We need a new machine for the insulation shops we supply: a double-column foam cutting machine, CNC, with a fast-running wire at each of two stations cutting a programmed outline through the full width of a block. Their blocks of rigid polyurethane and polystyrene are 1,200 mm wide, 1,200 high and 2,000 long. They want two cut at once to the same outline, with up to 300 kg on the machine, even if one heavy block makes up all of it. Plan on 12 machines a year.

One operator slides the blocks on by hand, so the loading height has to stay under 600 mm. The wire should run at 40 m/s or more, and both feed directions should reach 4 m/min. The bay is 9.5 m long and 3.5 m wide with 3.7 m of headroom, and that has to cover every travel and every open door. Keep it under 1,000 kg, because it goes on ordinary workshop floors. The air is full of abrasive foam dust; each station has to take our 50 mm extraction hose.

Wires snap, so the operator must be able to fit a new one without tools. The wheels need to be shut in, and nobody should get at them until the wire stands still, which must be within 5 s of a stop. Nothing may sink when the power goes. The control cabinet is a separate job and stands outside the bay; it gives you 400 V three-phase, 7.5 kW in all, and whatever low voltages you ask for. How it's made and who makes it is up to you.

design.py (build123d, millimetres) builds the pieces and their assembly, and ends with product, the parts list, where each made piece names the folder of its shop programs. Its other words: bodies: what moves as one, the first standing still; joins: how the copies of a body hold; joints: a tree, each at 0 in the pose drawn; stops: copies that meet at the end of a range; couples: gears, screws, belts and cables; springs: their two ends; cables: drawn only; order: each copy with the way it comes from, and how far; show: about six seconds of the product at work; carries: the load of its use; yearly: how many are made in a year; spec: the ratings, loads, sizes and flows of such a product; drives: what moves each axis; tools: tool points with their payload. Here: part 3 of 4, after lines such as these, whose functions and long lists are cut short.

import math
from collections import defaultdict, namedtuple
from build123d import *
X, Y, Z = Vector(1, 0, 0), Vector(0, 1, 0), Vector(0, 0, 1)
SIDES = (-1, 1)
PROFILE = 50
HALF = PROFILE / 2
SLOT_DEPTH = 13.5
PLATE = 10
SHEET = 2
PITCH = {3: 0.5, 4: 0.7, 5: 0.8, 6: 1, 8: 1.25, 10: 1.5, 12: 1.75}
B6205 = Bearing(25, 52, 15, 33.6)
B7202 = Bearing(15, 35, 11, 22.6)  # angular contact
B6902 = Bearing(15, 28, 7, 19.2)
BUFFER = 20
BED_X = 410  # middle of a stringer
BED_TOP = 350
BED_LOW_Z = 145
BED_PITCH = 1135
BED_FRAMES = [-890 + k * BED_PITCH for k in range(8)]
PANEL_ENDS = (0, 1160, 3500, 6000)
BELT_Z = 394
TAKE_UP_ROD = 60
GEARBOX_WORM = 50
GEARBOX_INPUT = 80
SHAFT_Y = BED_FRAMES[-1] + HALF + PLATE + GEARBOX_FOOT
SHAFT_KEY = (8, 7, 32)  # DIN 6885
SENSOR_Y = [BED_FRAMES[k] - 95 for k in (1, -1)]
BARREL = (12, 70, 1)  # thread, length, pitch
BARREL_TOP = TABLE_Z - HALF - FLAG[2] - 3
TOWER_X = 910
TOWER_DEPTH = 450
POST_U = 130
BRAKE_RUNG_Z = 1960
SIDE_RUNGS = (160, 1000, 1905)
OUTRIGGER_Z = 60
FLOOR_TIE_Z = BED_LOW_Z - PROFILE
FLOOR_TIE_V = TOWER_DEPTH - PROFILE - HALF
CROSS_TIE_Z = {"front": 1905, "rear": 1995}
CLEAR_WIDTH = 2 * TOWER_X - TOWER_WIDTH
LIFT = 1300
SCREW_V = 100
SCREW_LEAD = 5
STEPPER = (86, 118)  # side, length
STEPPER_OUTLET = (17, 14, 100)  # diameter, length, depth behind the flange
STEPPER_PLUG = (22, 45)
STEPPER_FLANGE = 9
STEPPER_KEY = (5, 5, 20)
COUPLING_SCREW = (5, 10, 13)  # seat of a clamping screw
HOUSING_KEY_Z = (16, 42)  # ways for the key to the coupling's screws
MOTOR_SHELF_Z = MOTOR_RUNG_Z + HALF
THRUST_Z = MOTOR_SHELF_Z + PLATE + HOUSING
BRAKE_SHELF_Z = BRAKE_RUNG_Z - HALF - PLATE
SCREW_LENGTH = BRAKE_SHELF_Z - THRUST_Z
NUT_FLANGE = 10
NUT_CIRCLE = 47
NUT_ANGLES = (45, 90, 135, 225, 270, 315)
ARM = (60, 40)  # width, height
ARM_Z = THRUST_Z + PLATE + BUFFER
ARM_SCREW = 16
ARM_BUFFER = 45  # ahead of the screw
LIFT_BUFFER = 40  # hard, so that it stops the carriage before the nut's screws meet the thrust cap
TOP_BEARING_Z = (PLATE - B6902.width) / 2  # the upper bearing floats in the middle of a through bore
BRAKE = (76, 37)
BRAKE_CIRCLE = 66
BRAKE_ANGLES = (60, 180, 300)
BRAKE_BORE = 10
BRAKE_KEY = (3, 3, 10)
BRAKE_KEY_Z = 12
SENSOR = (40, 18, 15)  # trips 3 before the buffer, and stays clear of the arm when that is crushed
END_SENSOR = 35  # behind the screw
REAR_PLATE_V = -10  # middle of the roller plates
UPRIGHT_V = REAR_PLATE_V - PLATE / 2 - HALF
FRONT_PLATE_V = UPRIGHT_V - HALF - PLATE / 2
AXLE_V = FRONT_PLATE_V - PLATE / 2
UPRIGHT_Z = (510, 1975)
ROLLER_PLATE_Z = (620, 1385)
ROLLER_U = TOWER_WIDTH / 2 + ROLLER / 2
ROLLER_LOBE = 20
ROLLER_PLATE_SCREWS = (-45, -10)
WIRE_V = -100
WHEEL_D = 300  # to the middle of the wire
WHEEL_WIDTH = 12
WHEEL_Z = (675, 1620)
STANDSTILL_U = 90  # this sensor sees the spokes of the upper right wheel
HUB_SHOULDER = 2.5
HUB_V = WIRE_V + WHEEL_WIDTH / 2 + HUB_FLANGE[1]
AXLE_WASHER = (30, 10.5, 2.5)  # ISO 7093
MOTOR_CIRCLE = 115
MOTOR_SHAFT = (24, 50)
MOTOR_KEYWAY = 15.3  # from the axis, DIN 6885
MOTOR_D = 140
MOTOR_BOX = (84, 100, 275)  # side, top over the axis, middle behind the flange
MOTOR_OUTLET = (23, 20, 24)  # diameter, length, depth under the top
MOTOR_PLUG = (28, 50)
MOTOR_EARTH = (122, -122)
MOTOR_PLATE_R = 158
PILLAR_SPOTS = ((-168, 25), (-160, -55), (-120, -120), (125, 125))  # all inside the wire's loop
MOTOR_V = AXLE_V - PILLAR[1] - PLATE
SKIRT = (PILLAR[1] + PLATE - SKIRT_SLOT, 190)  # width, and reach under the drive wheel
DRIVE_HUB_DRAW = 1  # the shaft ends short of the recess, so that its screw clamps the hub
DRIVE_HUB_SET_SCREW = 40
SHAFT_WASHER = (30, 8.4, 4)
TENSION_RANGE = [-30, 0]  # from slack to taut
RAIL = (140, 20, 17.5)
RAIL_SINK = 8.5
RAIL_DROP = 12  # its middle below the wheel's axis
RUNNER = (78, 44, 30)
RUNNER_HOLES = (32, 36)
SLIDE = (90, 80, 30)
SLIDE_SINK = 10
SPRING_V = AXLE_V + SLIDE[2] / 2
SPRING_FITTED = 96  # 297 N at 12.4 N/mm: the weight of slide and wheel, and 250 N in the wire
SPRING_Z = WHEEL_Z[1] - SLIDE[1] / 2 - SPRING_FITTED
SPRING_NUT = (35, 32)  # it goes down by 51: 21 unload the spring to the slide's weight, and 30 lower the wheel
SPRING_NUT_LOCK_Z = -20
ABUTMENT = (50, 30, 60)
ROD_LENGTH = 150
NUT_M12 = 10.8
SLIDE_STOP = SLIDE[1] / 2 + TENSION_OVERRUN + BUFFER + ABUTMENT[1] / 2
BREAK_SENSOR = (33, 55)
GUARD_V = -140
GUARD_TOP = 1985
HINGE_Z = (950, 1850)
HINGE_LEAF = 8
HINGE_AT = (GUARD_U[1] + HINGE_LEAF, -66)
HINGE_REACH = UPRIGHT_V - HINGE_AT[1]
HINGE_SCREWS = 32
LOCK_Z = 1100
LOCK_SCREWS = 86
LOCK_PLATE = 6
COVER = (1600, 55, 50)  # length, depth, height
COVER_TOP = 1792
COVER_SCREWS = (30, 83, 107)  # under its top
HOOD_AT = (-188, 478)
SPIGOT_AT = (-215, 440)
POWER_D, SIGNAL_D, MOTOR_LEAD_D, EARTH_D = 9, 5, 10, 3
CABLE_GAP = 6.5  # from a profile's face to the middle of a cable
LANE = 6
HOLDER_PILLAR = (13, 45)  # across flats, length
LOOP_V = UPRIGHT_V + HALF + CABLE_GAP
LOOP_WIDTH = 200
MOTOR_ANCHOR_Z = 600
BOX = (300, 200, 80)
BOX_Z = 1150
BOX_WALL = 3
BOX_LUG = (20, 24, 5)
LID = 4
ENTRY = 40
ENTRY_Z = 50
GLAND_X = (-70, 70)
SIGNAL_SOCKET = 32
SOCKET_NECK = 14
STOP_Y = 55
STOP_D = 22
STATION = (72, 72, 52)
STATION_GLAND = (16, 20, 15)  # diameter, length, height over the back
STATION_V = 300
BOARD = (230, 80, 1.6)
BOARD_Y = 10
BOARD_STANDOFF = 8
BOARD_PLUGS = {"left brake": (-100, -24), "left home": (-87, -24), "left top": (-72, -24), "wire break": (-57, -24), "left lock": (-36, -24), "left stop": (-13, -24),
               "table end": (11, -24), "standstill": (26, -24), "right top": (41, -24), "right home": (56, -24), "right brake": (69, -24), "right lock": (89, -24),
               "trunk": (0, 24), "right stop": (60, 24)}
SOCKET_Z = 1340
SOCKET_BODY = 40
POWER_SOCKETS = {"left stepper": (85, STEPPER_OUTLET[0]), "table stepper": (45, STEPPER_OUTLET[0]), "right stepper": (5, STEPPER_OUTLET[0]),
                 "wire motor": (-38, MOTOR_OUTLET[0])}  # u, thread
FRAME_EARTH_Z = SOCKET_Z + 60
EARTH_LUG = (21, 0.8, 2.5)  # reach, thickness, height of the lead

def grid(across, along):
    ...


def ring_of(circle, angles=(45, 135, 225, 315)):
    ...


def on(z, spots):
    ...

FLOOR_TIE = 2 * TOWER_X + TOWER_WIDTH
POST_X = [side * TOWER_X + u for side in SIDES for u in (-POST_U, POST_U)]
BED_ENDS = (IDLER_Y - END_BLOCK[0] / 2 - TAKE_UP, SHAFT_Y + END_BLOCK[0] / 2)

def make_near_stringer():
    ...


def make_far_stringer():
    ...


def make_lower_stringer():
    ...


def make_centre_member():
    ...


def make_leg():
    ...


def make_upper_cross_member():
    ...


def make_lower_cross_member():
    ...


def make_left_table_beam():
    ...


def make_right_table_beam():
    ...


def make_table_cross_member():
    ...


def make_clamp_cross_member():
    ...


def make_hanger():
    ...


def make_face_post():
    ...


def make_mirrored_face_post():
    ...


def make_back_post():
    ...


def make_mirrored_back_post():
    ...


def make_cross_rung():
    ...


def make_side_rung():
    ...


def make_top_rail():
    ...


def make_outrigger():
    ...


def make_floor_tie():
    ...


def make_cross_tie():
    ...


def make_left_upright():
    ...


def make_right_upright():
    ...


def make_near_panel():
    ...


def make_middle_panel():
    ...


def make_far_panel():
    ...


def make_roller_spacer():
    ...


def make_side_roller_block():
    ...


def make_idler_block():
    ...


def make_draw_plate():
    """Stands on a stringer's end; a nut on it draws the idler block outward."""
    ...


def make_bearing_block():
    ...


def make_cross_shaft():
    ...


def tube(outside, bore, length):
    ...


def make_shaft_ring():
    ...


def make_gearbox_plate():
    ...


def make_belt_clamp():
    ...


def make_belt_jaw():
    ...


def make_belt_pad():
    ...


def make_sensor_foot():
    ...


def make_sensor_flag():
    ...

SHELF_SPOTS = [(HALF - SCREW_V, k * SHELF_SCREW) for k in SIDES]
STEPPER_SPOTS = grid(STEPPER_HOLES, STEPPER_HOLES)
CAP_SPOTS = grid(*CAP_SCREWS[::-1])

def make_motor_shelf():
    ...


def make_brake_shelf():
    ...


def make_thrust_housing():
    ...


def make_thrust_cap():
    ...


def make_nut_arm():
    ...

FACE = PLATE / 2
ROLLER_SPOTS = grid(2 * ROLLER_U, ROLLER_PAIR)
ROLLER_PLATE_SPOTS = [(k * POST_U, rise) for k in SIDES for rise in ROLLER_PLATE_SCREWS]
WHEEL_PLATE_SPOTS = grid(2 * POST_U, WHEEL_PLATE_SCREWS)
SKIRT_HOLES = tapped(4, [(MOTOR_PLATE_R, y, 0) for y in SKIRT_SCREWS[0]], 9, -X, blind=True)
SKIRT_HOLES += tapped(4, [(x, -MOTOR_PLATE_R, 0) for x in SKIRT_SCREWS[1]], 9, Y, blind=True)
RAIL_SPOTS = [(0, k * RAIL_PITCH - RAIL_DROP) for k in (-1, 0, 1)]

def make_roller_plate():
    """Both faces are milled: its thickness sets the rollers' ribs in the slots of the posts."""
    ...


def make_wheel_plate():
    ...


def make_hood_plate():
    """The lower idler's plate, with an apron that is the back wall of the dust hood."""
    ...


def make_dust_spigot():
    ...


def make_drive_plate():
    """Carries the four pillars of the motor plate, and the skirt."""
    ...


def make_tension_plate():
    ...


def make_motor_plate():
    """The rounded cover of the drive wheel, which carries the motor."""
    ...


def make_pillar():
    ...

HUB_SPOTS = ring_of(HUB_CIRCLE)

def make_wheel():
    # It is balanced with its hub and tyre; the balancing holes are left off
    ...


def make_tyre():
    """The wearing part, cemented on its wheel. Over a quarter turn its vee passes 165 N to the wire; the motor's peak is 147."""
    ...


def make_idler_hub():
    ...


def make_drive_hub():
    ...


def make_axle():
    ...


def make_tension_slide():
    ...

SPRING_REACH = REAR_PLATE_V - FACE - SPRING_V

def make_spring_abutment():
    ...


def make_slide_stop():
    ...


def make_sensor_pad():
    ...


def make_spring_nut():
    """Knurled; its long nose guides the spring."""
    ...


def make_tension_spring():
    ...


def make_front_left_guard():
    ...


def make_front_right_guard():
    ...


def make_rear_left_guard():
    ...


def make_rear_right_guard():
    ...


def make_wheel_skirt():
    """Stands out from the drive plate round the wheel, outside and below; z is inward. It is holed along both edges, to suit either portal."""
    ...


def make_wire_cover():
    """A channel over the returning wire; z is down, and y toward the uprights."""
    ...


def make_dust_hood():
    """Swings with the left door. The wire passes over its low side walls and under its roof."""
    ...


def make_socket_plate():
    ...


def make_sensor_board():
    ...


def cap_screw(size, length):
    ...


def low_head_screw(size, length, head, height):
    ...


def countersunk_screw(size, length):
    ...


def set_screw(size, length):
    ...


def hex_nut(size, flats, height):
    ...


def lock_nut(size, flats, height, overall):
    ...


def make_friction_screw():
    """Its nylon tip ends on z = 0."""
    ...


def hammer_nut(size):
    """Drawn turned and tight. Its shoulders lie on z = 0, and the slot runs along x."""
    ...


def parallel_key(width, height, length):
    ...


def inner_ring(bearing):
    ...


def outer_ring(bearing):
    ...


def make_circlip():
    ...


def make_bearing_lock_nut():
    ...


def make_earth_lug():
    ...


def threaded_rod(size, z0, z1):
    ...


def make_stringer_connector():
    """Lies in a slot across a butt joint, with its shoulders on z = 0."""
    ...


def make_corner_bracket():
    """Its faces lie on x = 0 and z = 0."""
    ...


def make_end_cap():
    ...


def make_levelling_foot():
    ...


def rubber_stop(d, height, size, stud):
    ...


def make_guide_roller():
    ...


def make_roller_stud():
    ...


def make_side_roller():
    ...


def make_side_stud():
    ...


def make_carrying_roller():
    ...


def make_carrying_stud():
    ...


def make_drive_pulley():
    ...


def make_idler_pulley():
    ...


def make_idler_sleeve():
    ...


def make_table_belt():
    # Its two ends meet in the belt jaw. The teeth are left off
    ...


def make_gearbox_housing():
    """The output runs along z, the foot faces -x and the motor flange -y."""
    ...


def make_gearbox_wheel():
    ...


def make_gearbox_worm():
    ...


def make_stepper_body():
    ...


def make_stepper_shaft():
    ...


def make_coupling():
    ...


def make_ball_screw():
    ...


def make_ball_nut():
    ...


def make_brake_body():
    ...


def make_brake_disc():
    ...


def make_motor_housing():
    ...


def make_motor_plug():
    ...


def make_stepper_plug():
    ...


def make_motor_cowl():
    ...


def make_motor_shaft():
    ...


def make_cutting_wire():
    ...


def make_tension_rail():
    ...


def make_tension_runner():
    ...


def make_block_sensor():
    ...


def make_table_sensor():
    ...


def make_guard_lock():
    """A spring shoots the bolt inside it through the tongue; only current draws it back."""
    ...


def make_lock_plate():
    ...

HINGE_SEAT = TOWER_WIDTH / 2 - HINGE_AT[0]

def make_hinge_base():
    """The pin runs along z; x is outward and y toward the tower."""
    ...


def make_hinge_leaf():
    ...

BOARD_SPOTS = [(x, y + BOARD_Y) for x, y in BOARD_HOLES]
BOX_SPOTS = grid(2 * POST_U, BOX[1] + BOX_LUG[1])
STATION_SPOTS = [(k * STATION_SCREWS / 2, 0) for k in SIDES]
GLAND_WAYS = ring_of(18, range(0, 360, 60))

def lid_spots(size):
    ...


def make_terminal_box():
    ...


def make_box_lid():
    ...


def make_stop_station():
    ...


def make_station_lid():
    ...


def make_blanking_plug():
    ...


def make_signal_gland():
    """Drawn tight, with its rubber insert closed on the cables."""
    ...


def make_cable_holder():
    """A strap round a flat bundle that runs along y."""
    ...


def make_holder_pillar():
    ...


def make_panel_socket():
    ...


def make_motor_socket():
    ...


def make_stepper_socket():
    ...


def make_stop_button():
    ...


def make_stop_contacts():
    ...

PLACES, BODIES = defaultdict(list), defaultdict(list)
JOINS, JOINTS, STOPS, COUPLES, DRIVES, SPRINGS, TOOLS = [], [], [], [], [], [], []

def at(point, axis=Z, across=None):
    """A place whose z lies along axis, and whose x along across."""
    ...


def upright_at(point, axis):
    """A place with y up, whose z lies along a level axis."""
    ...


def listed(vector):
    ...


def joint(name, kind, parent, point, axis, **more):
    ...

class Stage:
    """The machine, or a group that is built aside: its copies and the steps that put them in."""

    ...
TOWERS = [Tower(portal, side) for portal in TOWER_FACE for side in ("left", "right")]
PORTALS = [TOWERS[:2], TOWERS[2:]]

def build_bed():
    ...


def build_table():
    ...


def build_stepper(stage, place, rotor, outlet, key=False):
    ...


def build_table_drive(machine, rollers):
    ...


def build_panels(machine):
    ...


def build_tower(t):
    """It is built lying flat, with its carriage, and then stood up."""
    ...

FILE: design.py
def build_lift(tower, t):
    rotor = f"{t.name} screw"
    low, thrust, arm, high = (t.on_screw(z) for z in (MOTOR_SHELF_Z, THRUST_Z, ARM_Z, BRAKE_SHELF_Z))
    faces = [low * at(spot, Z, Y) for spot in on(0, SHELF_SPOTS)]
    tower.nuts(8, faces)
    tower.one("Motor shelf", low)
    tower.fasten(faces, PLATE, 20)
    motor = build_stepper(tower, low, rotor, t.back)
    coupling = tower.one("Coupling", low * Pos(0, 0, PLATE + sum(HOUSING_KEY_Z) / 2), body=rotor)
    tower.one("Thrust housing", low * Pos(0, 0, PLATE))
    tower.screws(6, 30, [low * at(spot, -Z) for spot in on(-STEPPER_FLANGE, STEPPER_SPOTS)])

    spindle, cap = Stage(f"{t.name} spindle", t.lift), Stage(f"{t.name} thrust cap", "frame")
    spindle.one("Nut arm", arm)
    buffers = spindle.put("Lift buffer", [arm * at((-ARM_BUFFER, 0, 0), -Z), arm * at((-ARM_BUFFER, 0, ARM[1]))])
    screw, nut = spindle.unit([("Ball screw", thrust, rotor), ("Ball nut", arm, t.lift)], -Z, SCREW_LENGTH + 50)
    spindle.screws(6, 20, [arm * at(spot, -Z) for spot in on(-NUT_FLANGE, ring_of(NUT_CIRCLE, NUT_ANGLES))])
    thrust_cap = cap.one("Thrust cap", thrust)
    cap.sensor(thrust * at((END_SENSOR, 0, PLATE), Z, Y), 16)
    spindle.take(cap, Z * -100)
    for k in (1, 2):
        spindle.bearing(7202, thrust * Pos(0, 0, -k * B7202.width), rotor, "frame", -Z)
    spindle.one("Bearing lock nut", thrust * at((0, 0, -2 * B7202.width), -Z), body=rotor)
    tower.take(spindle, Z * 80, t.back * -250)
    tower.screws(5, 20, [thrust * Pos(x, y, PLATE) for x, y in CAP_SPOTS])
    tower.screws(4, 12, [low * at((*COUPLING_SCREW[:2], PLATE + z), X) for z in HOUSING_KEY_Z], rotor)

    brake_shelf = tower.one("Brake shelf", high)
    inner, _ = tower.bearing(6902, high * Pos(0, 0, TOP_BEARING_Z), rotor, "frame", Z)
    brake = high * Pos(0, 0, PLATE)
    tower.one("Key 3x3x10", brake * at((BRAKE_BORE / 2 - 1.8, 0, BRAKE_KEY_Z), X, Z), body=rotor)
    tower.unit([("Brake body", brake, "frame"), ("Brake disc", brake, rotor)], Z)
    tower.screws(4, 45, [brake * Pos(x, y, BRAKE[1]) for x, y in ring_of(BRAKE_CIRCLE, BRAKE_ANGLES)])
    rung, faces = Stage(f"{t.name} brake rung", "frame"), [high * at(spot, -Z, Y) for spot in on(PLATE, SHELF_SPOTS)]
    rung.one("Cross rung", at(t.point(HALF - POST_U, HALF, BRAKE_RUNG_Z), t.out, Z))
    rung.nuts(8, faces)
    tower.take(rung, t.back * -80)
    tower.through(10, 60, [(t.point(k * POST_U, HALF, BRAKE_RUNG_Z), t.out * k) for k in SIDES])
    tower.fasten(faces, PLATE, 20)
    tower.brackets([(t.point(k * (POST_U - HALF), HALF, BRAKE_RUNG_Z + HALF), t.out * -k, Z) for k in SIDES])  # against the twist from the buffer
    tower.sensor(high * at((END_SENSOR, 0, 0), -Z, Y), 16)

    JOINS.extend([[coupling, motor[1], "clamp"], [coupling, screw, "clamp"], [inner, screw, "press"]])
    if t.side == "left":
        joint(t.lift, "slide", "frame", (0, t.point(0, HALF, 0).Y, sum(ROLLER_PLATE_Z) / 2), Z, range=[0, LIFT])
        STOPS.extend({"joint": t.lift, "at": end, "between": pair} for end, pair in ((0, [buffers[0], thrust_cap]), (LIFT, [buffers[1], brake_shelf])))
        # A motor gives 2 N m at 1000 rpm, which is 2250 N at its nut, and can't push with more than 3400.
        DRIVES.append({"joint": t.lift, "by": motor, "rated": 2250, "peak": 3000, "speed": 83, "brake": True})
    joint(rotor, "hinge", "frame", thrust.position, Z)
    COUPLES.append({"follows": rotor, "drive": t.lift, "ratio": -360 / SCREW_LEAD, "between": [screw, nut], "unit": True})


def build_carriage(t):
    carriage, left = Stage(f"{t.name} carriage", t.lift), t.side == "left"
    carriage.put(f"{t.side.capitalize()} upright", [at(t.point(k * POST_U, UPRIGHT_V, UPRIGHT_Z[0]), Z, -t.back) for k in SIDES])
    plates = [*[("Roller plate", REAR_PLATE_V, z, ROLLER_PLATE_SPOTS) for z in ROLLER_PLATE_Z],
              ("Hood plate" if left else "Drive plate", FRONT_PLATE_V, WHEEL_Z[0], WHEEL_PLATE_SPOTS),
              ("Tension plate", REAR_PLATE_V, WHEEL_Z[1], WHEEL_PLATE_SPOTS) if left else ("Wheel plate", FRONT_PLATE_V, WHEEL_Z[1], WHEEL_PLATE_SPOTS)]
    for piece, v, z, spots in plates:
        way = t.back if v > UPRIGHT_V else -t.back
        if piece == "Hood plate":
            weldment = Stage(f"{t.portal} hood plate", t.lift)
            JOINS.append([weldment.one(piece, t.plate(v, z)), weldment.one("Dust spigot", at(t.point(SPIGOT_AT[0], AXLE_V, SPIGOT_AT[1]), t.back)), "weld"])  # MIG fillet
            carriage.take(weldment, way * 80)
        else:
            carriage.one(piece, t.plate(v, z), way)
        carriage.through(8, 45, [(t.point(u, UPRIGHT_V, z + rise), -way) for u, rise in spots])
    carriage.eccentric_rollers("Guide roller", "Roller stud", [at(t.point(u, REAR_PLATE_V + FACE, z + rise), t.back, Z) for z in ROLLER_PLATE_Z for u, rise in ROLLER_SPOTS], PLATE)
    carriage.holders([(t.point(POST_U, UPRIGHT_V + HALF, z), t.back, Z, X) for z in (LOCK_Z, SPRING_Z)])
    return carriage


def build_ties(machine, left, right):
    tie_y, top_y = (right.point(0, v, 0).Y for v in (FLOOR_TIE_V, TOWER_DEPTH - HALF))
    machine.nuts(8, [at(Vector(x, tie_y, FLOOR_TIE_Z) + right.back * HALF, -right.back, Z) for x in POST_X])
    tie = machine.one("Floor tie", at((-FLOOR_TIE / 2, tie_y, FLOOR_TIE_Z), X, -right.back), X, FLOOR_TIE + PROFILE)
    machine.caps([tie] * 2, [at((side * FLOOR_TIE / 2, tie_y, FLOOR_TIE_Z), X * side, Z) for side in SIDES])
    machine.screws(8, 50, machine.washers(8, [at(Vector(x, tie_y, FLOOR_TIE_Z) - right.back * (HALF - SLOT_DEPTH), -right.back) for x in POST_X]))
    machine.brackets([((side * (BED_X + HALF), tie_y, FLOOR_TIE_Z + HALF), X * side, Z) for side in SIDES], Y)
    z = CROSS_TIE_Z[left.portal]
    machine.one("Cross tie", at((-CLEAR_WIDTH / 2, top_y, z), X, Z), right.back)
    machine.brackets([((side * CLEAR_WIDTH / 2, top_y, z - HALF), X * -side, -Z) for side in SIDES])


def build_tensioner(machine, t):
    slide, setter, seat, z = f"{t.portal} tension", f"{t.portal} tension nut", REAR_PLATE_V - FACE, WHEEL_Z[1]
    rail = t.facing(0, seat, z - RAIL_DROP)
    machine.one("Tension rail", rail, body=t.lift)
    machine.screws(5, 20, [t.facing(u, seat - RAIL[2] + RAIL_SINK, z + rise) for u, rise in RAIL_SPOTS], t.lift)
    machine.one("Tension runner", t.facing(0, seat, z), Z, 120, slide)
    pad = t.facing(BREAK_SENSOR[0], seat, z + BREAK_SENSOR[1])
    machine.one("Sensor pad", pad, body=t.lift)
    machine.sensor(pad * Pos(0, 0, PLATE), 25, t.lift)
    stop, top = Stage(f"{t.portal} slide stop", t.lift), upright_at(t.point(0, seat, z + SLIDE_STOP), -t.back)
    stop.one("Slide stop", top)
    stop.one("Buffer", top * at((0, -ABUTMENT[1] / 2, SPRING_REACH), -Y))
    machine.take(stop, t.back * -80)
    machine.screws(8, 70, [top * Pos(k * ARM_SCREW, 0, ABUTMENT[2]) for k in SIDES], t.lift)
    block = upright_at(t.point(0, seat - RUNNER[2], z), -t.back)
    machine.one("Tension slide", block, body=slide)
    machine.screws(5, 25, [block * Pos(x, y, SLIDE[2] - SLIDE_SINK) for x, y in grid(*RUNNER_HOLES)], slide)
    pilot = machine.screws(12, 16, [at(t.point(0, SPRING_V, z - SLIDE[1] / 2), -Z)], slide)[0]  # its head centres the spring

    strut, foot = Stage(f"{t.portal} spring strut", t.lift), ROLLER_PLATE_Z[1] + ROLLER_PLATE_SCREWS[1]
    abutment, base = upright_at(t.point(0, seat, foot), -t.back), t.point(0, SPRING_V, SPRING_Z)
    strut.one("Spring abutment", abutment)
    spindle = strut.one("Threaded rod", at(t.point(0, SPRING_V, foot - ABUTMENT[1] / 2 + ROD_LENGTH)))
    lock_nut = strut.one("Nut M12", at(t.point(0, SPRING_V, foot + ABUTMENT[1] / 2)), travel=ROD_LENGTH)
    nut = strut.one("Spring nut", at(base, Z, X), body=setter)
    friction = strut.one("Friction screw", at(base + Vector(6, 0, SPRING_NUT_LOCK_Z), X), body=setter)
    spring = strut.one("Tension spring", at(base))
    machine.take(strut, Z * -14, t.back * -150)
    machine.screws(8, 70, [abutment * Pos(k * ARM_SCREW, 0, ABUTMENT[2]) for k in SIDES], t.lift)

    # The range is that with a whole wire. If it breaks, the slide runs on over its sensor to the buffer
    joint(slide, "slide", t.lift, t.point(0, seat - RAIL[2], z), Z, range=TENSION_RANGE)
    slack = round((foot + ABUTMENT[1] / 2 + NUT_M12 + SPRING_NUT[1] - SPRING_Z) / PITCH[12] * 360)
    joint(setter, "screw", t.lift, base, Z, pitch=PITCH[12], range=[slack, 0], holds_by=[friction, spindle],
          after={slide: TENSION_RANGE[0]})  # the slide follows the nut down, resting on the spring
    STOPS.append({"joint": slide, "at": TENSION_RANGE[0], "between": [pilot, nut]})
    STOPS.append({"joint": setter, "at": slack, "between": [nut, lock_nut]})
    SPRINGS.append({"copy": spring, "from": [setter, listed(base)], "to": [slide, listed(base + Z * SPRING_FITTED)]})
    return slide


def mount_wheel(stage, t, z, body):
    """Gives the tyre."""
    place, shod = t.facing(0, WIRE_V, z), Stage(f"{body} wheel with tyre", body)
    wheel, tyre = shod.one("Wheel", place), shod.one("Tyre", place, travel=20)
    JOINS.append([tyre, wheel, "glue"])
    stage.take(shod, t.back * -80)
    stage.locked(6, 30, stage.washers(6, [place * Pos(x, y, WHEEL_WIDTH / 2) for x, y in HUB_SPOTS], body), body)
    return tyre


def build_idler(machine, t, z, name, carrier):
    idler, hub = Stage(name, name), t.facing(0, HUB_V, z)
    idler_hub = idler.one("Idler hub", hub)
    for k in (0, 1):
        _, outer = idler.bearing(6205, hub * Pos(0, 0, HUB_SHOULDER + k * B6205.width), carrier, name, -t.back)
        JOINS.append([outer, idler_hub, "press"])
    idler.one("Circlip", hub * Pos(0, 0, HUB_SHOULDER + 2 * B6205.width))
    wheel = mount_wheel(idler, t, z, name)
    idler.one("Axle", t.facing(0, AXLE_V, z), t.back, body=carrier)
    machine.take(idler, t.back * -100)
    washer = hub * Pos(0, 0, HUB_SHOULDER + 2 * B6205.width)
    machine.one("Axle washer", washer, body=carrier)
    machine.locked(10, 50, [washer * Pos(0, 0, AXLE_WASHER[2])], carrier)
    joint(name, "hinge", carrier, t.point(0, WIRE_V, z), Y)
    return name, wheel


def motor_outlet(t, side, reach):
    """A point beside the motor's terminal box, on the axis of its socket and gland."""
    width, top, middle = MOTOR_BOX
    return t.point(side * (width / 2 + reach), MOTOR_V - middle, WHEEL_Z[0] + top - MOTOR_OUTLET[2])


def motor_lug(t):
    return at(t.point(MOTOR_EARTH[0], MOTOR_V, WHEEL_Z[0] + MOTOR_EARTH[1]), -t.back, t.back.cross(Z - t.out))


def build_wire_drive(machine, t):
    rotor, z = f"{t.portal} wire", WHEEL_Z[0]
    drive, disc = Stage(f"{t.portal} wire motor", t.lift), Stage(f"{t.portal} drive wheel", rotor)
    face, hub = at(t.point(0, MOTOR_V, z), t.back, Z), t.facing(0, HUB_V, z)
    plug = at(motor_outlet(t, -1, 0), -t.out)
    housing, _, _, shaft = drive.unit([("Motor housing", face, t.lift), ("Motor cowl", face, t.lift), ("Motor plug", plug, t.lift), ("Motor shaft", face, rotor)], Z)
    drive.one("Motor plate", t.plate(MOTOR_V + FACE, z), t.back)
    drive.locked(8, 25, [face * Pos(x, y, PLATE) for x, y in ring_of(MOTOR_CIRCLE)])
    drive.one("Earth lug", motor_lug(t))
    drive.locked(6, 12, [motor_lug(t) * Pos(0, 0, EARTH_LUG[1])])
    disc.one("Drive hub", hub)
    wheel = mount_wheel(disc, t, z, rotor)
    drive.take(disc, t.back * 80)
    drive.one("Set screw M6x20", hub * at((MOTOR_KEYWAY - 0.3 + 20, 0, DRIVE_HUB_SET_SCREW), X), travel=25, body=rotor)
    washer = face * Pos(0, 0, MOTOR_SHAFT[1] + DRIVE_HUB_DRAW)
    drive.one("Shaft washer", washer, body=rotor)
    drive.locked(8, 20, [washer * Pos(0, 0, SHAFT_WASHER[2])], rotor)
    machine.put("Pillar", [t.facing(u, AXLE_V, z + rise) for u, rise in PILLAR_SPOTS], body=t.lift)
    machine.take(drive, t.back * -100)
    machine.locked(8, 80, [t.facing(u, MOTOR_V, z + rise) for u, rise in PILLAR_SPOTS], t.lift)
    joint(rotor, "hinge", t.lift, t.point(0, WIRE_V, z), Y)
    DRIVES.append({"joint": rotor, "by": [housing, shaft], "rated": 10, "peak": 22, "speed": 2860 * 6})  # 45 m/s at 50 Hz
    return rotor, wheel


def build_skirt(machine, t):
    plate = t.plate(FRONT_PLATE_V, WHEEL_Z[0])
    machine.one("Wheel skirt", upright_at(t.point(MOTOR_PLATE_R + SHEET, AXLE_V + PLATE - SKIRT[0] / 2, WHEEL_Z[0]), -t.out), -t.back, body=t.lift)
    machine.put("Pan screw M4x8", [plate * at(hole.at - hole.along * SHEET, -hole.along) for hole in SKIRT_HOLES], body=t.lift)


def build_door(machine, t):
    door = f"{t.name} door"
    lock = t.facing(-POST_U, UPRIGHT_V - HALF, LOCK_Z)
    faces = [lock * Pos(k * LOCK_SCREWS / 2, 0, 0) for k in SIDES]
    machine.nuts(8, faces, t.lift)
    guard_lock = machine.one("Guard lock", lock, body=t.lift)
    machine.fasten(faces, PLATE, 20, t.lift)

    leaf, hinges = Stage(door, door), [at(t.point(*HINGE_AT, z), t.out.cross(t.back), t.out) for z in HINGE_Z]
    sheet = leaf.one(f"{t.name} guard".capitalize(), upright_at(t.point(0, GUARD_V, GUARD_TOP), t.back))
    if t.side == "left":
        hood = leaf.one("Dust hood", upright_at(t.point(HOOD_AT[0], GUARD_V + SHEET, HOOD_AT[1]), t.back))
        JOINS.append([hood, sheet, "weld"])  # four spots in the lap
    skin = at(t.point(-POST_U, GUARD_V, LOCK_Z), t.back, Z)
    studs = [skin * Pos(k * LOCK_SCREWS / 2, 0, 0) for k in SIDES]
    leaf.clinch("Clinch stud", sheet, studs, -t.back)
    lock_plate = leaf.one("Lock plate", skin * Pos(0, 0, SHEET))
    leaf.put("Lock nut M6", [stud * Pos(0, 0, SHEET + LOCK_PLATE) for stud in studs])
    for hinge in hinges:
        leaf.unit([("Hinge base", hinge, t.lift), ("Hinge leaf", hinge, door)], t.out)
    leaf.put("Button screw M6x10", [hinge * at((-HINGE_LEAF - SHEET, -HINGE_REACH, k * HINGE_SCREWS / 2), -X) for hinge in hinges for k in SIDES])
    faces = [hinge * at((HINGE_SEAT, HINGE_REACH, k * HINGE_SCREWS / 2), X, Z) for hinge in hinges for k in SIDES]
    machine.nuts(8, faces, t.lift)
    machine.take(leaf, t.back * -200)
    machine.fasten(faces, PLATE, 20, t.lift)

    # Shut, the lock's bolt holds it. Wide open, the door's side wall lies against the tip of the upper roller plate.
    across, behind = ROLLER_U + ROLLER_LOBE - HINGE_AT[0], REAR_PLATE_V - FACE - HINGE_AT[1]
    swing = round(180 - math.degrees(math.atan2(across, behind) - math.asin(HINGE_LEAF / math.hypot(across, behind))), 1)
    joint(door, "hinge", t.lift, t.point(*HINGE_AT, sum(HINGE_Z) / 2), t.out.cross(t.back), range=[0, swing])
    STOPS.extend({"joint": door, "at": end, "between": pair} for end, pair in ((0, [lock_plate, guard_lock]), (swing, [sheet, f"Roller plate-{2 * TOWERS.index(t) + 2}"])))

def build_wire_frame(machine, left, right):
    lift, portal = left.lift, left.portal
    slide = build_tensioner(machine, left)
    faces = [t.facing(-POST_U, UPRIGHT_V - HALF, COVER_TOP - drop) for t in (left, right) for drop in COVER_SCREWS]
    machine.nuts(8, faces, lift)
    machine.one("Wire cover", at(left.point(-TOWER_X, UPRIGHT_V - HALF - COVER[1] / 2, COVER_TOP), -Z, Z.cross(left.back)), -left.back, body=lift)
    machine.fasten(faces, SHEET, 12, lift)
    machine.sensor(right.facing(STANDSTILL_U, AXLE_V, WHEEL_Z[1]), 16, lift)
    idlers = [build_idler(machine, left, WHEEL_Z[0], f"{portal} lower idler", lift),
              build_idler(machine, left, WHEEL_Z[1], f"{portal} tension idler", slide),
              build_idler(machine, right, WHEEL_Z[1], f"{portal} upper idler", lift)]
    rotor, drive_wheel = build_wire_drive(machine, right)
    build_skirt(machine, right)

    # The wire is changed without tools: with the doors open and the spring nut down, the loop goes over the unplugged motor and in at the skirt's slot.
    wire = machine.lay("Cutting wire", upright_at(left.point(-TOWER_X, WIRE_V, sum(WHEEL_Z) / 2), -Y), "threaded", lift)
    COUPLES.extend({"follows": name, "drive": rotor, "between": [wheel, drive_wheel], "belt": wire} for name, wheel in idlers)
    TOOLS.append({"on": wire, "at": listed(left.point(-TOWER_X, WIRE_V, WHEEL_Z[0] - WHEEL_D / 2)), "payload_kg": 3})  # no weight, but 30 N of drag in the cut
    STOPS.append({"joint": slide, "at": TENSION_RANGE[1], "between": [idlers[1][1], wire]})
    for t in (left, right):
        build_door(machine, t)


def box_place(t):
    return upright_at(t.point(0, TOWER_DEPTH, BOX_Z), t.back)


def outer_wall(t):
    """The side of the box, along its own x, that faces the aisle."""
    return round(Plane(box_place(t)).x_dir.dot(t.out))


def build_terminal_box(machine, t):
    box, place = Stage(f"{t.portal} terminal box", "frame"), box_place(t)
    box.one("Terminal box", place)
    box.through_wall("Signal gland", "Lock nut M40", [place * at((x, -BOX[1] / 2, ENTRY_Z), -Y, X) for x in GLAND_X], BOX_WALL)
    box.through_wall("Panel socket", "Lock nut M32", [place * at((0, -BOX[1] / 2, ENTRY_Z), -Y, X)], BOX_WALL)
    box.one("Sensor board", place * Pos(0, BOARD_Y, BOARD_STANDOFF))
    box.put("Pan screw M3x6", [place * Pos(x, y, BOARD_STANDOFF + BOARD[2]) for x, y in BOARD_SPOTS])
    for piece, nut, k in (("Stop button", "Stop contacts", outer_wall(t)), ("Blanking plug", "Lock nut M22", -outer_wall(t))):
        box.through_wall(piece, nut, [place * at((k * BOX[0] / 2, STOP_Y, ENTRY_Z), X * k, Y)], BOX_WALL)
    faces = [place * at(spot, Z, Y) for spot in on(0, BOX_SPOTS)]
    machine.nuts(6, faces)
    machine.take(box, t.back * 100)
    machine.put("Screw M6x16", machine.washers(6, [face * Pos(0, 0, BOX_LUG[2]) for face in faces]), travel=BOX[2] + 25)
    machine.one("Box lid", place * Pos(0, 0, BOX[2]))
    machine.put("Pan screw M4x12", [place * Pos(x, y, BOX[2] + LID) for x, y in lid_spots(BOX)])


def frame_lug(t):
    return at(t.point(HALF - POST_U, TOWER_DEPTH - HALF, FRAME_EARTH_Z), t.out, t.out.cross(Z))


def build_socket_plate(machine, t):
    lug = frame_lug(t)
    machine.nuts(6, [lug * Rot(0, 0, 90)])
    machine.one("Earth lug", lug)
    machine.locked(6, 12, [lug * Pos(0, 0, EARTH_LUG[1])])  # its nut's teeth bite through the post's anodising
    faces = [at(t.point(k * POST_U, TOWER_DEPTH, SOCKET_Z), t.back, Z) for k in SIDES]
    panel = Stage(f"{t.portal} socket plate", "frame")
    panel.one("Socket plate", t.plate(TOWER_DEPTH + SHEET / 2, SOCKET_Z))
    for name, (u, size) in POWER_SOCKETS.items():
        if name != "table stepper" or t.portal == "rear":
            seat = at(t.point(u, TOWER_DEPTH, SOCKET_Z), t.back, Z)
            panel.one("Motor socket" if name == "wire motor" else "Stepper socket", seat, -t.back)
            panel.one(f"Lock nut M{size}", seat * Pos(0, 0, SHEET))
    machine.nuts(8, faces)
    machine.take(panel, t.back * 100)
    machine.fasten(faces, SHEET, 12)


def station_place(t):
    return upright_at(t.point(POST_U + HALF, STATION_V, SIDE_RUNGS[1]), t.out)


def build_stop_station(machine, t):
    lid, place = Stage(f"{t.portal} station lid", "frame"), station_place(t)
    machine.nuts(4, [place * Pos(*spot) for spot in STATION_SPOTS])
    machine.one("Stop station", place)
    machine.put("Pan screw M4x12", [place * Pos(x, y, BOX_WALL) for x, y in STATION_SPOTS])
    lid.one("Station lid", place * Pos(0, 0, STATION[2]))
    lid.through_wall("Stop button", "Stop contacts", [place * Pos(0, 0, STATION[2] + LID)], LID)
    machine.take(lid, t.out * 80)
    machine.put("Pan screw M4x12", [place * Pos(x, y, STATION[2] + LID) for x, y in lid_spots(STATION)])


def upper_lane(t, lane):
    return CROSS_TIE_Z[t.portal] + PROFILE + LANE * (lane - 2)


def build_cable_holders(machine):
    seats = [((BED_X + HALF, y + BED_PITCH / 2, BED_LOW_Z), X, Y, Y) for y in [BED_FRAMES[1], *BED_FRAMES[4:-1]]]
    for t in TOWERS:
        seats += [(t.point(u, FLOOR_TIE_V - HALF, FLOOR_TIE_Z), -t.back, X, X) for u in (-250, -700)]
        if t.side == "right":
            seats += [(t.point(POST_U + HALF, TOWER_DEPTH - HALF, MOTOR_ANCHOR_Z), t.out, Z, Y)]
    machine.holders(seats)
    # The fixed ends of the carriages' loops stand off the side rungs, outside the rollers and ahead of the stop stations
    faces = [at(t.point(POST_U + HALF, LOOP_V + LOOP_WIDTH, SIDE_RUNGS[-1]), t.out, Y) for t in TOWERS]
    machine.nuts(6, faces)
    machine.put("Holder pillar", faces)
    machine.put("Cable holder", [face * Pos(0, 0, HOLDER_PILLAR[1]) for face in faces])


def build_machine():
    machine = Stage("machine", "frame")
    machine.take(build_bed(), Z * 100)
    table, rollers = build_table()
    machine.take(table, Y * (BED_ENDS[0] - PANEL_ENDS[-1]))
    build_table_drive(machine, rollers)
    build_panels(machine)
    for left, right in PORTALS:
        for t in (left, right):
            machine.take(build_tower(t), t.out * 500)
        build_ties(machine, left, right)
        build_wire_frame(machine, left, right)
        build_socket_plate(machine, right)
        build_terminal_box(machine, right)
        build_stop_station(machine, left)
    build_cable_holders(machine)
    return machine.steps


ORDER = build_machine()


# ---------------------------------------------------------------- cables

RISER_V = TOWER_DEPTH - PROFILE - CABLE_GAP
TIE_LANE_V = FLOOR_TIE_V - HALF - CABLE_GAP
RUNG_LANE_U = POST_U - HALF - 5
DRIP_Z = 880
LOOP_U = ROLLER_U + ROLLER_LOBE + 12
LOOP_Z = 930
PLUG_Z = BOARD_STANDOFF + BOARD[2] + 9.2
POWER_RISER_V = TOWER_DEPTH - SOCKET_BODY - 70
# Three turns hang on the motor; the long bight below them is the slack for the lift. As (u, v, z).
COIL_Z = WHEEL_Z[0] + (MOTOR_D + MOTOR_LEAD_D) / 2 + 1
MOTOR_COIL = [(-135, -415, 700), (-100, -400, 570), (10, -380, 490), (115, -360, 590), (90, -345, 710), (0, -340, COIL_Z),
              (-90, -335, 700), (-105, -335, 540), (20, -330, 465), (165, -325, 560), (115, -320, 705), (0, -315, COIL_Z),
              (-95, -310, 680), (-40, -310, 520), (110, -305, 400), (220, -300, 450), (185, -295, 610), (100, -290, 720), (0, -290, COIL_Z),
              (-135, -285, 670), (-135, -300, 450)]
MOTOR_BIGHT = [(-145, -370, 260), (-160, -440, 140), (-110, -445, 40), (0, -445, 10), (125, -440, 100), (185, -350, 260), (215, -200, 400),
               (215, 50, 480), (185, 280, 560)]


def bent(body, d, corners):
    """A cable's points along straight runs, with bends of four diameters' radius."""
    points = [(corners[0], corners[1] - corners[0])]
    for before, corner, after in zip(corners, corners[1:], corners[2:]):
        come, go = (corner - before).normalized(), (after - corner).normalized()
        reach = 4 * d * math.tan(math.radians(come.get_angle(go)) / 2) + 2
        points += [(corner - come * reach, come), (corner + go * reach, go)]
    points.append((corners[-1], corners[-1] - corners[-2]))
    return [[body, listed(point), listed(way.normalized())] for point, way in points]


def hanging(body, points):
    """A cable's points along a free curve; the first and last only give its direction."""
    return [[body, listed(point), listed(((point - before).normalized() + (after - point).normalized()).normalized())]
            for before, point, after in zip(points, points[1:], points[2:])]


def out_of(lug, length):
    """The straight start of a lead in an earth lug."""
    return [(lug * Pos(0, EARTH_LUG[0] + run, EARTH_LUG[2])).position for run in (0, length)]


class Harness:
    """The cables of one portal, which end in the terminal box and on the socket plate of its right tower."""

    def __init__(self, right):
        self.right, self.box, self.cables = right, Plane(box_place(right)), []

    def add(self, d, through, finish="light grey plastic"):
        self.cables.append({"d": d, "finish": finish, "through": through})

    def in_box(self, *corners):
        return [self.box.from_local_coords(corner) for corner in corners]

    def plug(self, name, z):
        x, y = BOARD_PLUGS[name]
        return self.in_box((x, y + BOARD_Y, z), (x, y + BOARD_Y, PLUG_Z))

    def entry(self, name):
        """From under its gland to its plug on the board, or up to its socket."""
        if name in POWER_SOCKETS:
            u = POWER_SOCKETS[name][0]
            return [self.right.point(u, v, SOCKET_Z - drop) for v, drop in ((POWER_RISER_V, 110), (POWER_RISER_V, 0), (TOWER_DEPTH - SOCKET_BODY, 0))]
        gland, way = divmod(list(BOARD_PLUGS).index(name), len(GLAND_WAYS))
        across, up = sorted(GLAND_WAYS)[way]
        x, z = GLAND_X[gland] + across, ENTRY_Z + up
        return self.in_box((x, DRIP_Z - BOX_Z - 8 * way, z), (x, -72, z)) + self.plug(name, z)

    def riser(self, name, lane, z):
        """Rises from z in the right tower to its end."""
        top = SOCKET_Z - 260 if name in POWER_SOCKETS else DRIP_Z - 140
        return [self.right.point(RUNG_LANE_U - 9 * lane, RISER_V, level) for level in (z, top)] + self.entry(name)

    def along_floor_tie(self, name, d, lane, start):
        """Ends the run `start` on the tie's side, follows the tie and rises in the right tower."""
        end = self.right.point(RUNG_LANE_U - 9 * lane, TIE_LANE_V, FLOOR_TIE_Z - 15 + 10 * lane)
        self.add(d, bent("frame", d, [*start, Vector(start[-1].X, end.Y, end.Z), end, end + Z * 90, *self.riser(name, lane, 280)]))

    def along_cross_tie(self, t, name, lane, u):
        """Crosses from u in a tower to the right tower, and drops there."""
        z, drop = upper_lane(t, lane), LANE * (lane if t.side == "left" else 8 - lane) - RUNG_LANE_U
        return [t.point(u, RISER_V, z), self.right.point(drop, RISER_V, z), self.right.point(drop, RISER_V, DRIP_Z), *self.entry(name)]

    def lift_leads(self, t):
        left, eye = t.side == "left", SCREW_V + END_SENSOR + SENSOR[1] / 2
        for name, d, v, z, lane in (("stepper", POWER_D, SCREW_V + STEPPER[0] / 2 + STEPPER_PLUG[1], MOTOR_SHELF_Z - STEPPER_OUTLET[2], 0),
                                    ("home", SIGNAL_D, eye, THRUST_Z + PLATE + SENSOR[2] / 2, 1)):
            start = [t.point(0, v, z), t.point(0, v + 50, z)]
            if left:
                self.along_floor_tie(f"left {name}", d, lane, [*start, t.point(10 * lane - RUNG_LANE_U, v + 70, SIDE_RUNGS[0])])
            else:
                self.add(d, bent("frame", d, start + self.riser(f"right {name}", lane + 4, z)))
        k, z = -1 if left else 1, BRAKE_SHELF_Z + PLATE + BRAKE[1] / 2
        start = [t.point(k * BRAKE[0] / 2, SCREW_V, z), t.point(k * RUNG_LANE_U, SCREW_V, z)]
        self.add(SIGNAL_D, bent("frame", SIGNAL_D, start + self.along_cross_tie(t, f"{t.side} brake", 1, k * RUNG_LANE_U)))
        u, z = k * (RUNG_LANE_U - LANE), BRAKE_SHELF_Z - SENSOR[2] / 2
        start = [t.point(0, eye, z), t.point(0, eye + 40, z), t.point(u, eye + 100, z)]
        self.add(SIGNAL_D, bent("frame", SIGNAL_D, start + self.along_cross_tie(t, f"{t.side} top", 0, u)))

    def station_lead(self, t):
        """From the contacts, out through the gland and up the outer back post."""
        u, place = POST_U + HALF + CABLE_GAP, station_place(t)
        start = [(place * Pos(0, y, STATION_GLAND[2])).position for y in (15, STATION[1] / 2 + 2 * STATION_GLAND[1])]
        self.add(SIGNAL_D, bent("frame", SIGNAL_D, [*start, t.point(u, RISER_V, SIDE_RUNGS[1] + 150), *self.along_cross_tie(t, "left stop", 2, u)]))

    def carriage_lead(self, t, name, lane, start):
        """Passes behind the outer upright and hangs in a loop beside the tower."""
        u, v, z = LOOP_U + LANE * (lane % 2), LOOP_V, start[-1].Z
        fixed = self.along_cross_tie(t, name, lane, POST_U + PROFILE)
        moving = [*start, start[-1] + t.back * (t.point(0, v, z) - start[-1]).dot(t.back), t.point(u, v, z), t.point(u, v, z - 60)]
        held_u, held_v = POST_U + HALF + HOLDER_PILLAR[1] + CABLE_GAP, v + LOOP_WIDTH + LANE * (3 - lane)
        anchor = [t.point(held_u, held_v, SIDE_RUNGS[-1] - 60), t.point(held_u, held_v, fixed[0].Z)]
        loop = [(t.point(u, v + LOOP_WIDTH / 2, LOOP_Z), t.back), (t.point(u, held_v, LOOP_Z + LOOP_WIDTH / 2), Z)]
        self.add(SIGNAL_D, bent(t.lift, SIGNAL_D, moving) + [["frame", listed(p), listed(way)] for p, way in loop] + bent("frame", SIGNAL_D, anchor + fixed))

    def motor_lead(self):
        t = self.right
        plug, gland, beside = motor_outlet(t, -1, MOTOR_PLUG[1]), motor_outlet(t, 1, MOTOR_OUTLET[1]), motor_outlet(t, 1, 2 * MOTOR_OUTLET[1])
        lug, knee = out_of(motor_lug(t), 35)
        self.add(EARTH_D, bent(t.lift, EARTH_D, [gland, beside, Vector(knee.X, knee.Y, gland.Z), knee, lug]), "green plastic")
        u, size = POWER_SOCKETS["wire motor"]
        shell = t.point(u - size / 2, TOWER_DEPTH - HALF, SOCKET_Z)
        self.add(EARTH_D, bent("frame", EARTH_D, [*out_of(frame_lug(t), FRAME_EARTH_Z - SOCKET_Z - EARTH_LUG[0]), shell]), "green plastic")
        outside, behind = POST_U + HALF + CABLE_GAP, TOWER_DEPTH + PROFILE
        fixed = [t.point(*spot, MOTOR_ANCHOR_Z) for spot in ((outside, TOWER_DEPTH - PROFILE), (outside, behind), (u, behind), (u, POWER_RISER_V))]
        free = [plug, *[t.point(*spot) for spot in MOTOR_COIL + MOTOR_BIGHT], fixed[0]]
        through = [[t.lift, listed(plug), listed(-t.out)], *hanging(t.lift, free[:len(MOTOR_COIL) + 2]), *hanging("frame", free[len(MOTOR_COIL):])]
        self.add(MOTOR_LEAD_D, through + bent("frame", MOTOR_LEAD_D, fixed + self.entry("wire motor")), "#eceef2 plastic")

    def bed_lead(self, name, d, lane, start):
        """Goes out to the right lower stringer and along it to the floor tie."""
        x, z, last = BED_X + HALF + CABLE_GAP, BED_LOW_Z + 10 * (lane - 2), start[-1]
        corners = [(x, last.Y, last.Z), (x, last.Y + 200 * self.right.back.Y, z), (x, self.right.point(0, TIE_LANE_V - 100, 0).Y, z)]
        self.along_floor_tie(name, d, lane, start + [Vector(corner) for corner in corners])

    def box_leads(self):
        over, contacts = ENTRY_Z + 18, outer_wall(self.right) * (BOX[0] / 2 - BOX_WALL - 44)
        trunk = self.in_box((0, SOCKET_NECK - BOX[1] / 2, ENTRY_Z), (0, -70, ENTRY_Z), (0, -40, over))
        self.add(SIGNAL_D, bent("frame", SIGNAL_D, trunk + self.plug("trunk", over)))
        self.add(4, bent("frame", 4, self.in_box((contacts, STOP_Y, ENTRY_Z)) + self.plug("right stop", ENTRY_Z)))


def build_harness(left, right):
    harness, front = Harness(right), right.portal == "front"
    for t, lane in ((left, 3), (right, 2)):
        harness.lift_leads(t)
        harness.carriage_lead(t, f"{t.side} lock", lane, [t.point(u, AXLE_V, LOCK_Z) for u in (18 - POST_U, 60 - POST_U)])
    eye = left.point(BREAK_SENSOR[0], REAR_PLATE_V - FACE - PLATE - SENSOR[2] / 2, WHEEL_Z[1] + BREAK_SENSOR[1] - SENSOR[0] / 2)
    harness.carriage_lead(left, "wire break", 4, [eye, eye - Z * 110, left.point(70, FRONT_PLATE_V, SPRING_Z)])
    harness.carriage_lead(right, "standstill", 3, [right.point(STANDSTILL_U, AXLE_V - SENSOR[2] / 2, z) for z in (WHEEL_Z[1] - SENSOR[0] / 2, SPRING_Z)])
    harness.station_lead(left)
    harness.motor_lead()
    y, frame = (SENSOR_Y[0], BED_FRAMES[1]) if front else (SENSOR_Y[1], BED_FRAMES[-1])
    in_slot, on_top = BED_TOP - 7, BED_TOP + 3
    down = [(0, y, BARREL_TOP - BARREL[1]), (0, y, in_slot), (0, y + 32, in_slot), (0, y + 60, on_top), (0, frame, on_top), (260, frame, on_top),
            (280, frame - PROFILE, on_top), (340, frame - 2 * PROFILE, 235)]
    harness.bed_lead("table end", SIGNAL_D, 2, [Vector(corner) for corner in down])
    if not front:
        harness.bed_lead("table stepper", POWER_D, 3, [Vector(STEPPER[0] / 2 + STEPPER_PLUG[1], SHAFT_Y + GEARBOX_WORM, BELT_Z - GEARBOX_INPUT - STEPPER_OUTLET[2])])
    harness.box_leads()
    return harness.cables


CABLES = [cable for portal in PORTALS for cable in build_harness(*portal)]


def copies(name, piece):
    return [place * piece for place in PLACES[name]]


if __name__ == "__main__":
    assembly = Compound(children=[
        *copies("Leg", make_leg()),  # Leg
        *copies("Levelling foot", make_levelling_foot()),  # Levelling foot
        *copies("Lower cross member", make_lower_cross_member()),  # Lower cross member
        *copies("Lower stringer", make_lower_stringer()),  # Lower stringer
        *copies("Upper cross member", make_upper_cross_member()),  # Upper cross member
        *copies("Corner bracket", make_corner_bracket()),  # Corner bracket
        *copies("Centre member", make_centre_member()),  # Centre member
        *copies("Near stringer", make_near_stringer()),  # Near stringer
        *copies("Stringer connector", make_stringer_connector()),  # Stringer connector
        *copies("Far stringer", make_far_stringer()),  # Far stringer
        *copies("Belt pad", make_belt_pad()),  # Belt pad
        *copies("Sensor foot", make_sensor_foot()),  # Sensor foot
        *copies("Table sensor", make_table_sensor()),  # Table sensor
        *copies("Left table beam", make_left_table_beam()),  # Left table beam
        *copies("Right table beam", make_right_table_beam()),  # Right table beam
        *copies("Clamp cross member", make_clamp_cross_member()),  # Clamp cross member
        *copies("Table cross member", make_table_cross_member()),  # Table cross member
        *copies("Hanger", make_hanger()),  # Hanger
        *copies("Side roller block", make_side_roller_block()),  # Side roller block
        *copies("Side roller", make_side_roller()),  # Side roller
        *copies("Side stud", make_side_stud()),  # Side stud
        *copies("Carrying roller", make_carrying_roller()),  # Carrying roller
        *copies("Carrying stud", make_carrying_stud()),  # Carrying stud
        *copies("Guide roller", make_guide_roller()),  # Guide roller
        *copies("Roller stud", make_roller_stud()),  # Roller stud
        *copies("Roller spacer", make_roller_spacer()),  # Roller spacer
        *copies("End cap", make_end_cap()),  # End cap
        *copies("Belt clamp", make_belt_clamp()),  # Belt clamp
        *copies("Sensor flag", make_sensor_flag()),  # Sensor flag
        *copies("Cross shaft", make_cross_shaft()),  # Cross shaft
        *copies("Gearbox housing", make_gearbox_housing()),  # Gearbox housing
        *copies("Gearbox wheel", make_gearbox_wheel()),  # Gearbox wheel
        *copies("Gearbox worm", make_gearbox_worm()),  # Gearbox worm
        *copies("Drive pulley", make_drive_pulley()),  # Drive pulley
        *copies("Shaft ring", make_shaft_ring()),  # Shaft ring
        *copies("Bearing block", make_bearing_block()),  # Bearing block
        *copies("Gearbox plate", make_gearbox_plate()),  # Gearbox plate
        *copies("Stepper body", make_stepper_body()),  # Stepper body
        *copies("Stepper plug", make_stepper_plug()),  # Stepper plug
        *copies("Stepper shaft", make_stepper_shaft()),  # Stepper shaft
        *copies("Idler block", make_idler_block()),  # Idler block
        *copies("Draw plate", make_draw_plate()),  # Draw plate
        *copies("Idler pulley", make_idler_pulley()),  # Idler pulley
        *copies("Idler sleeve", make_idler_sleeve()),  # Idler sleeve
        *copies("Table belt", make_table_belt()),  # Table belt
        *copies("Belt jaw", make_belt_jaw()),  # Belt jaw
        *copies("Near panel", make_near_panel()),  # Near panel
        *copies("Middle panel", make_middle_panel()),  # Middle panel
        *copies("Far panel", make_far_panel()),  # Far panel
        *copies("Back post", make_back_post()),  # Back post
        *copies("Mirrored back post", make_mirrored_back_post()),  # Mirrored back post
        *copies("Cable holder", make_cable_holder()),  # Cable holder
        *copies("Holder pillar", make_holder_pillar()),  # Holder pillar
        *copies("Mirrored face post", make_mirrored_face_post()),  # Mirrored face post
        *copies("Face post", make_face_post()),  # Face post
        *copies("Side rung", make_side_rung()),  # Side rung
        *copies("Outrigger", make_outrigger()),  # Outrigger
        *copies("Cross rung", make_cross_rung()),  # Cross rung
        *copies("Motor shelf", make_motor_shelf()),  # Motor shelf
        *copies("Coupling", make_coupling()),  # Coupling
        *copies("Thrust housing", make_thrust_housing()),  # Thrust housing
        *copies("Nut arm", make_nut_arm()),  # Nut arm
        *copies("Ball screw", make_ball_screw()),  # Ball screw
        *copies("Ball nut", make_ball_nut()),  # Ball nut
        *copies("Thrust cap", make_thrust_cap()),  # Thrust cap
        *copies("Block sensor", make_block_sensor()),  # Block sensor
        *copies("Bearing lock nut", make_bearing_lock_nut()),  # Bearing lock nut
        *copies("Brake shelf", make_brake_shelf()),  # Brake shelf
        *copies("Brake body", make_brake_body()),  # Brake body
        *copies("Brake disc", make_brake_disc()),  # Brake disc
        *copies("Left upright", make_left_upright()),  # Left upright
        *copies("Roller plate", make_roller_plate()),  # Roller plate
        *copies("Hood plate", make_hood_plate()),  # Hood plate
        *copies("Dust spigot", make_dust_spigot()),  # Dust spigot
        *copies("Tension plate", make_tension_plate()),  # Tension plate
        *copies("Top rail", make_top_rail()),  # Top rail
        *copies("Right upright", make_right_upright()),  # Right upright
        *copies("Drive plate", make_drive_plate()),  # Drive plate
        *copies("Wheel plate", make_wheel_plate()),  # Wheel plate
        *copies("Floor tie", make_floor_tie()),  # Floor tie
        *copies("Cross tie", make_cross_tie()),  # Cross tie
        *copies("Tension rail", make_tension_rail()),  # Tension rail
        *copies("Tension runner", make_tension_runner()),  # Tension runner
        *copies("Sensor pad", make_sensor_pad()),  # Sensor pad
        *copies("Slide stop", make_slide_stop()),  # Slide stop
        *copies("Tension slide", make_tension_slide()),  # Tension slide
        *copies("Spring abutment", make_spring_abutment()),  # Spring abutment
        *copies("Spring nut", make_spring_nut()),  # Spring nut
        *copies("Friction screw", make_friction_screw()),  # Friction screw
        *copies("Tension spring", make_tension_spring()),  # Tension spring
        *copies("Idler hub", make_idler_hub()),  # Idler hub
        *copies("Circlip", make_circlip()),  # Circlip
        *copies("Wheel", make_wheel()),  # Wheel
        *copies("Tyre", make_tyre()),  # Tyre
        *copies("Axle", make_axle()),  # Axle
        *copies("Motor housing", make_motor_housing()),  # Motor housing
        *copies("Motor cowl", make_motor_cowl()),  # Motor cowl
        *copies("Motor plug", make_motor_plug()),  # Motor plug
        *copies("Motor shaft", make_motor_shaft()),  # Motor shaft
        *copies("Motor plate", make_motor_plate()),  # Motor plate
        *copies("Earth lug", make_earth_lug()),  # Earth lug
        *copies("Drive hub", make_drive_hub()),  # Drive hub
        *copies("Pillar", make_pillar()),  # Pillar
        *copies("Wire cover", make_wire_cover()),  # Wire cover
        *copies("Cutting wire", make_cutting_wire()),  # Cutting wire
        *copies("Dust hood", make_dust_hood()),  # Dust hood
        *copies("Wheel skirt", make_wheel_skirt()),  # Wheel skirt
        *copies("Guard lock", make_guard_lock()),  # Guard lock
        *copies("Front left guard", make_front_left_guard()),  # Front left guard
        *copies("Lock plate", make_lock_plate()),  # Lock plate
        *copies("Hinge base", make_hinge_base()),  # Hinge base
        *copies("Hinge leaf", make_hinge_leaf()),  # Hinge leaf
        *copies("Front right guard", make_front_right_guard()),  # Front right guard
        *copies("Terminal box", make_terminal_box()),  # Terminal box
        *copies("Signal gland", make_signal_gland()),  # Signal gland
        *copies("Panel socket", make_panel_socket()),  # Panel socket
        *copies("Sensor board", make_sensor_board()),  # Sensor board
        *copies("Box lid", make_box_lid()),  # Box lid
        *copies("Blanking plug", make_blanking_plug()),  # Blanking plug
        *copies("Socket plate", make_socket_plate()),  # Socket plate
        *copies("Motor socket", make_motor_socket()),  # Motor socket
        *copies("Stepper socket", make_stepper_socket()),  # Stepper socket
        *copies("Stop station", make_stop_station()),  # Stop station
        *copies("Station lid", make_station_lid()),  # Station lid
        *copies("Stop button", make_stop_button()),  # Stop button
        *copies("Stop contacts", make_stop_contacts()),  # Stop contacts
        *copies("Rear left guard", make_rear_left_guard()),  # Rear left guard
        *copies("Rear right guard", make_rear_right_guard()),  # Rear right guard
        *copies("Axle washer", tube(*AXLE_WASHER)),  # Axle washer
        *copies("Buffer", rubber_stop(20, BUFFER, 6, 10)),  # Buffer
        *copies("Button screw M6x10", low_head_screw(6, 10, 10.5, 3.3)),  # Button screw M6x10
        *copies("Clinch stud", threaded_rod(6, 0, 16)),  # Clinch stud
        *copies("Countersunk screw M6x30", countersunk_screw(6, 30)),  # Countersunk screw M6x30
        *copies("Countersunk screw M8x20", countersunk_screw(8, 20)),  # Countersunk screw M8x20
        *copies("Countersunk screw M8x30", countersunk_screw(8, 30)),  # Countersunk screw M8x30
        *copies("Draw rod", threaded_rod(6, -TAKE_UP_ROD, 0)),  # Draw rod
        *copies("Hammer nut M4", hammer_nut(4)),  # Hammer nut M4
        *copies("Hammer nut M6", hammer_nut(6)),  # Hammer nut M6
        *copies("Hammer nut M8", hammer_nut(8)),  # Hammer nut M8
        *copies("Inner ring 7202", inner_ring(B7202)),  # Inner ring 7202
        *copies("Inner ring 6205", inner_ring(B6205)),  # Inner ring 6205
        *copies("Inner ring 6902", inner_ring(B6902)),  # Inner ring 6902
        *copies("Key 3x3x10", parallel_key(*BRAKE_KEY)),  # Key 3x3x10
        *copies("Key 5x5x20", parallel_key(*STEPPER_KEY)),  # Key 5x5x20
        *copies("Key 8x7x32", parallel_key(*SHAFT_KEY)),  # Key 8x7x32
        *copies("Lift buffer", rubber_stop(LIFT_BUFFER, BUFFER, 8, 10)),  # Lift buffer
        *copies("Lock nut M6", hex_nut(6, 10, 7)),  # Lock nut M6
        *copies("Lock nut M8", lock_nut(8, 13, 6.8, 9.2)),  # Lock nut M8
        *copies("Lock nut M10", lock_nut(10, 16, 8.4, 11.4)),  # Lock nut M10
        *copies("Lock nut M17", hex_nut(STEPPER_OUTLET[0], 22, 5)),  # Lock nut M17
        *copies("Lock nut M22", hex_nut(STOP_D, 27, 5)),  # Lock nut M22
        *copies("Lock nut M23", hex_nut(MOTOR_OUTLET[0], 27, 5)),  # Lock nut M23
        *copies("Lock nut M32", hex_nut(SIGNAL_SOCKET, 36, 5)),  # Lock nut M32
        *copies("Lock nut M40", hex_nut(ENTRY, 46, 5)),  # Lock nut M40
        *copies("Nut M12", hex_nut(12, 18, NUT_M12)),  # Nut M12
        *copies("Outer ring 7202", outer_ring(B7202)),  # Outer ring 7202
        *copies("Outer ring 6205", outer_ring(B6205)),  # Outer ring 6205
        *copies("Outer ring 6902", outer_ring(B6902)),  # Outer ring 6902
        *copies("Pan screw M3x6", low_head_screw(3, 6, 5.6, 2.4)),  # Pan screw M3x6
        *copies("Pan screw M4x8", low_head_screw(4, 8, 8, 3.1)),  # Pan screw M4x8
        *copies("Pan screw M4x12", low_head_screw(4, 12, 8, 3.1)),  # Pan screw M4x12
        *copies("Rubber foot", rubber_stop(40, OUTRIGGER_Z - HALF, 8, 11)),  # Rubber foot
        *copies("Screw M3x16", cap_screw(3, 16)),  # Screw M3x16
        *copies("Screw M3x25", cap_screw(3, 25)),  # Screw M3x25
        *copies("Screw M4x12", cap_screw(4, 12)),  # Screw M4x12
        *copies("Screw M4x45", cap_screw(4, 45)),  # Screw M4x45
        *copies("Screw M5x20", cap_screw(5, 20)),  # Screw M5x20
        *copies("Screw M5x25", cap_screw(5, 25)),  # Screw M5x25
        *copies("Screw M6x12", cap_screw(6, 12)),  # Screw M6x12
        *copies("Screw M6x16", cap_screw(6, 16)),  # Screw M6x16
        *copies("Screw M6x20", cap_screw(6, 20)),  # Screw M6x20
        *copies("Screw M6x30", cap_screw(6, 30)),  # Screw M6x30
        *copies("Screw M8x12", cap_screw(8, 12)),  # Screw M8x12
        *copies("Screw M8x16", cap_screw(8, 16)),  # Screw M8x16
        *copies("Screw M8x20", cap_screw(8, 20)),  # Screw M8x20
        *copies("Screw M8x25", cap_screw(8, 25)),  # Screw M8x25
        *copies("Screw M8x45", cap_screw(8, 45)),  # Screw M8x45
        *copies("Screw M8x50", cap_screw(8, 50)),  # Screw M8x50
        *copies("Screw M8x70", cap_screw(8, 70)),  # Screw M8x70
        *copies("Screw M8x80", cap_screw(8, 80)),  # Screw M8x80
        *copies("Screw M8x90", cap_screw(8, 90)),  # Screw M8x90
        *copies("Screw M10x25", cap_screw(10, 25)),  # Screw M10x25
        *copies("Screw M10x50", cap_screw(10, 50)),  # Screw M10x50
        *copies("Screw M10x60", cap_screw(10, 60)),  # Screw M10x60
        *copies("Screw M12x16", cap_screw(12, 16)),  # Screw M12x16
        *copies("Screw M12x60", cap_screw(12, 60)),  # Screw M12x60
        *copies("Sensor nut", hex_nut(12, 18, 6)),  # Sensor nut
        *copies("Set screw M6x8", set_screw(6, 8)),  # Set screw M6x8
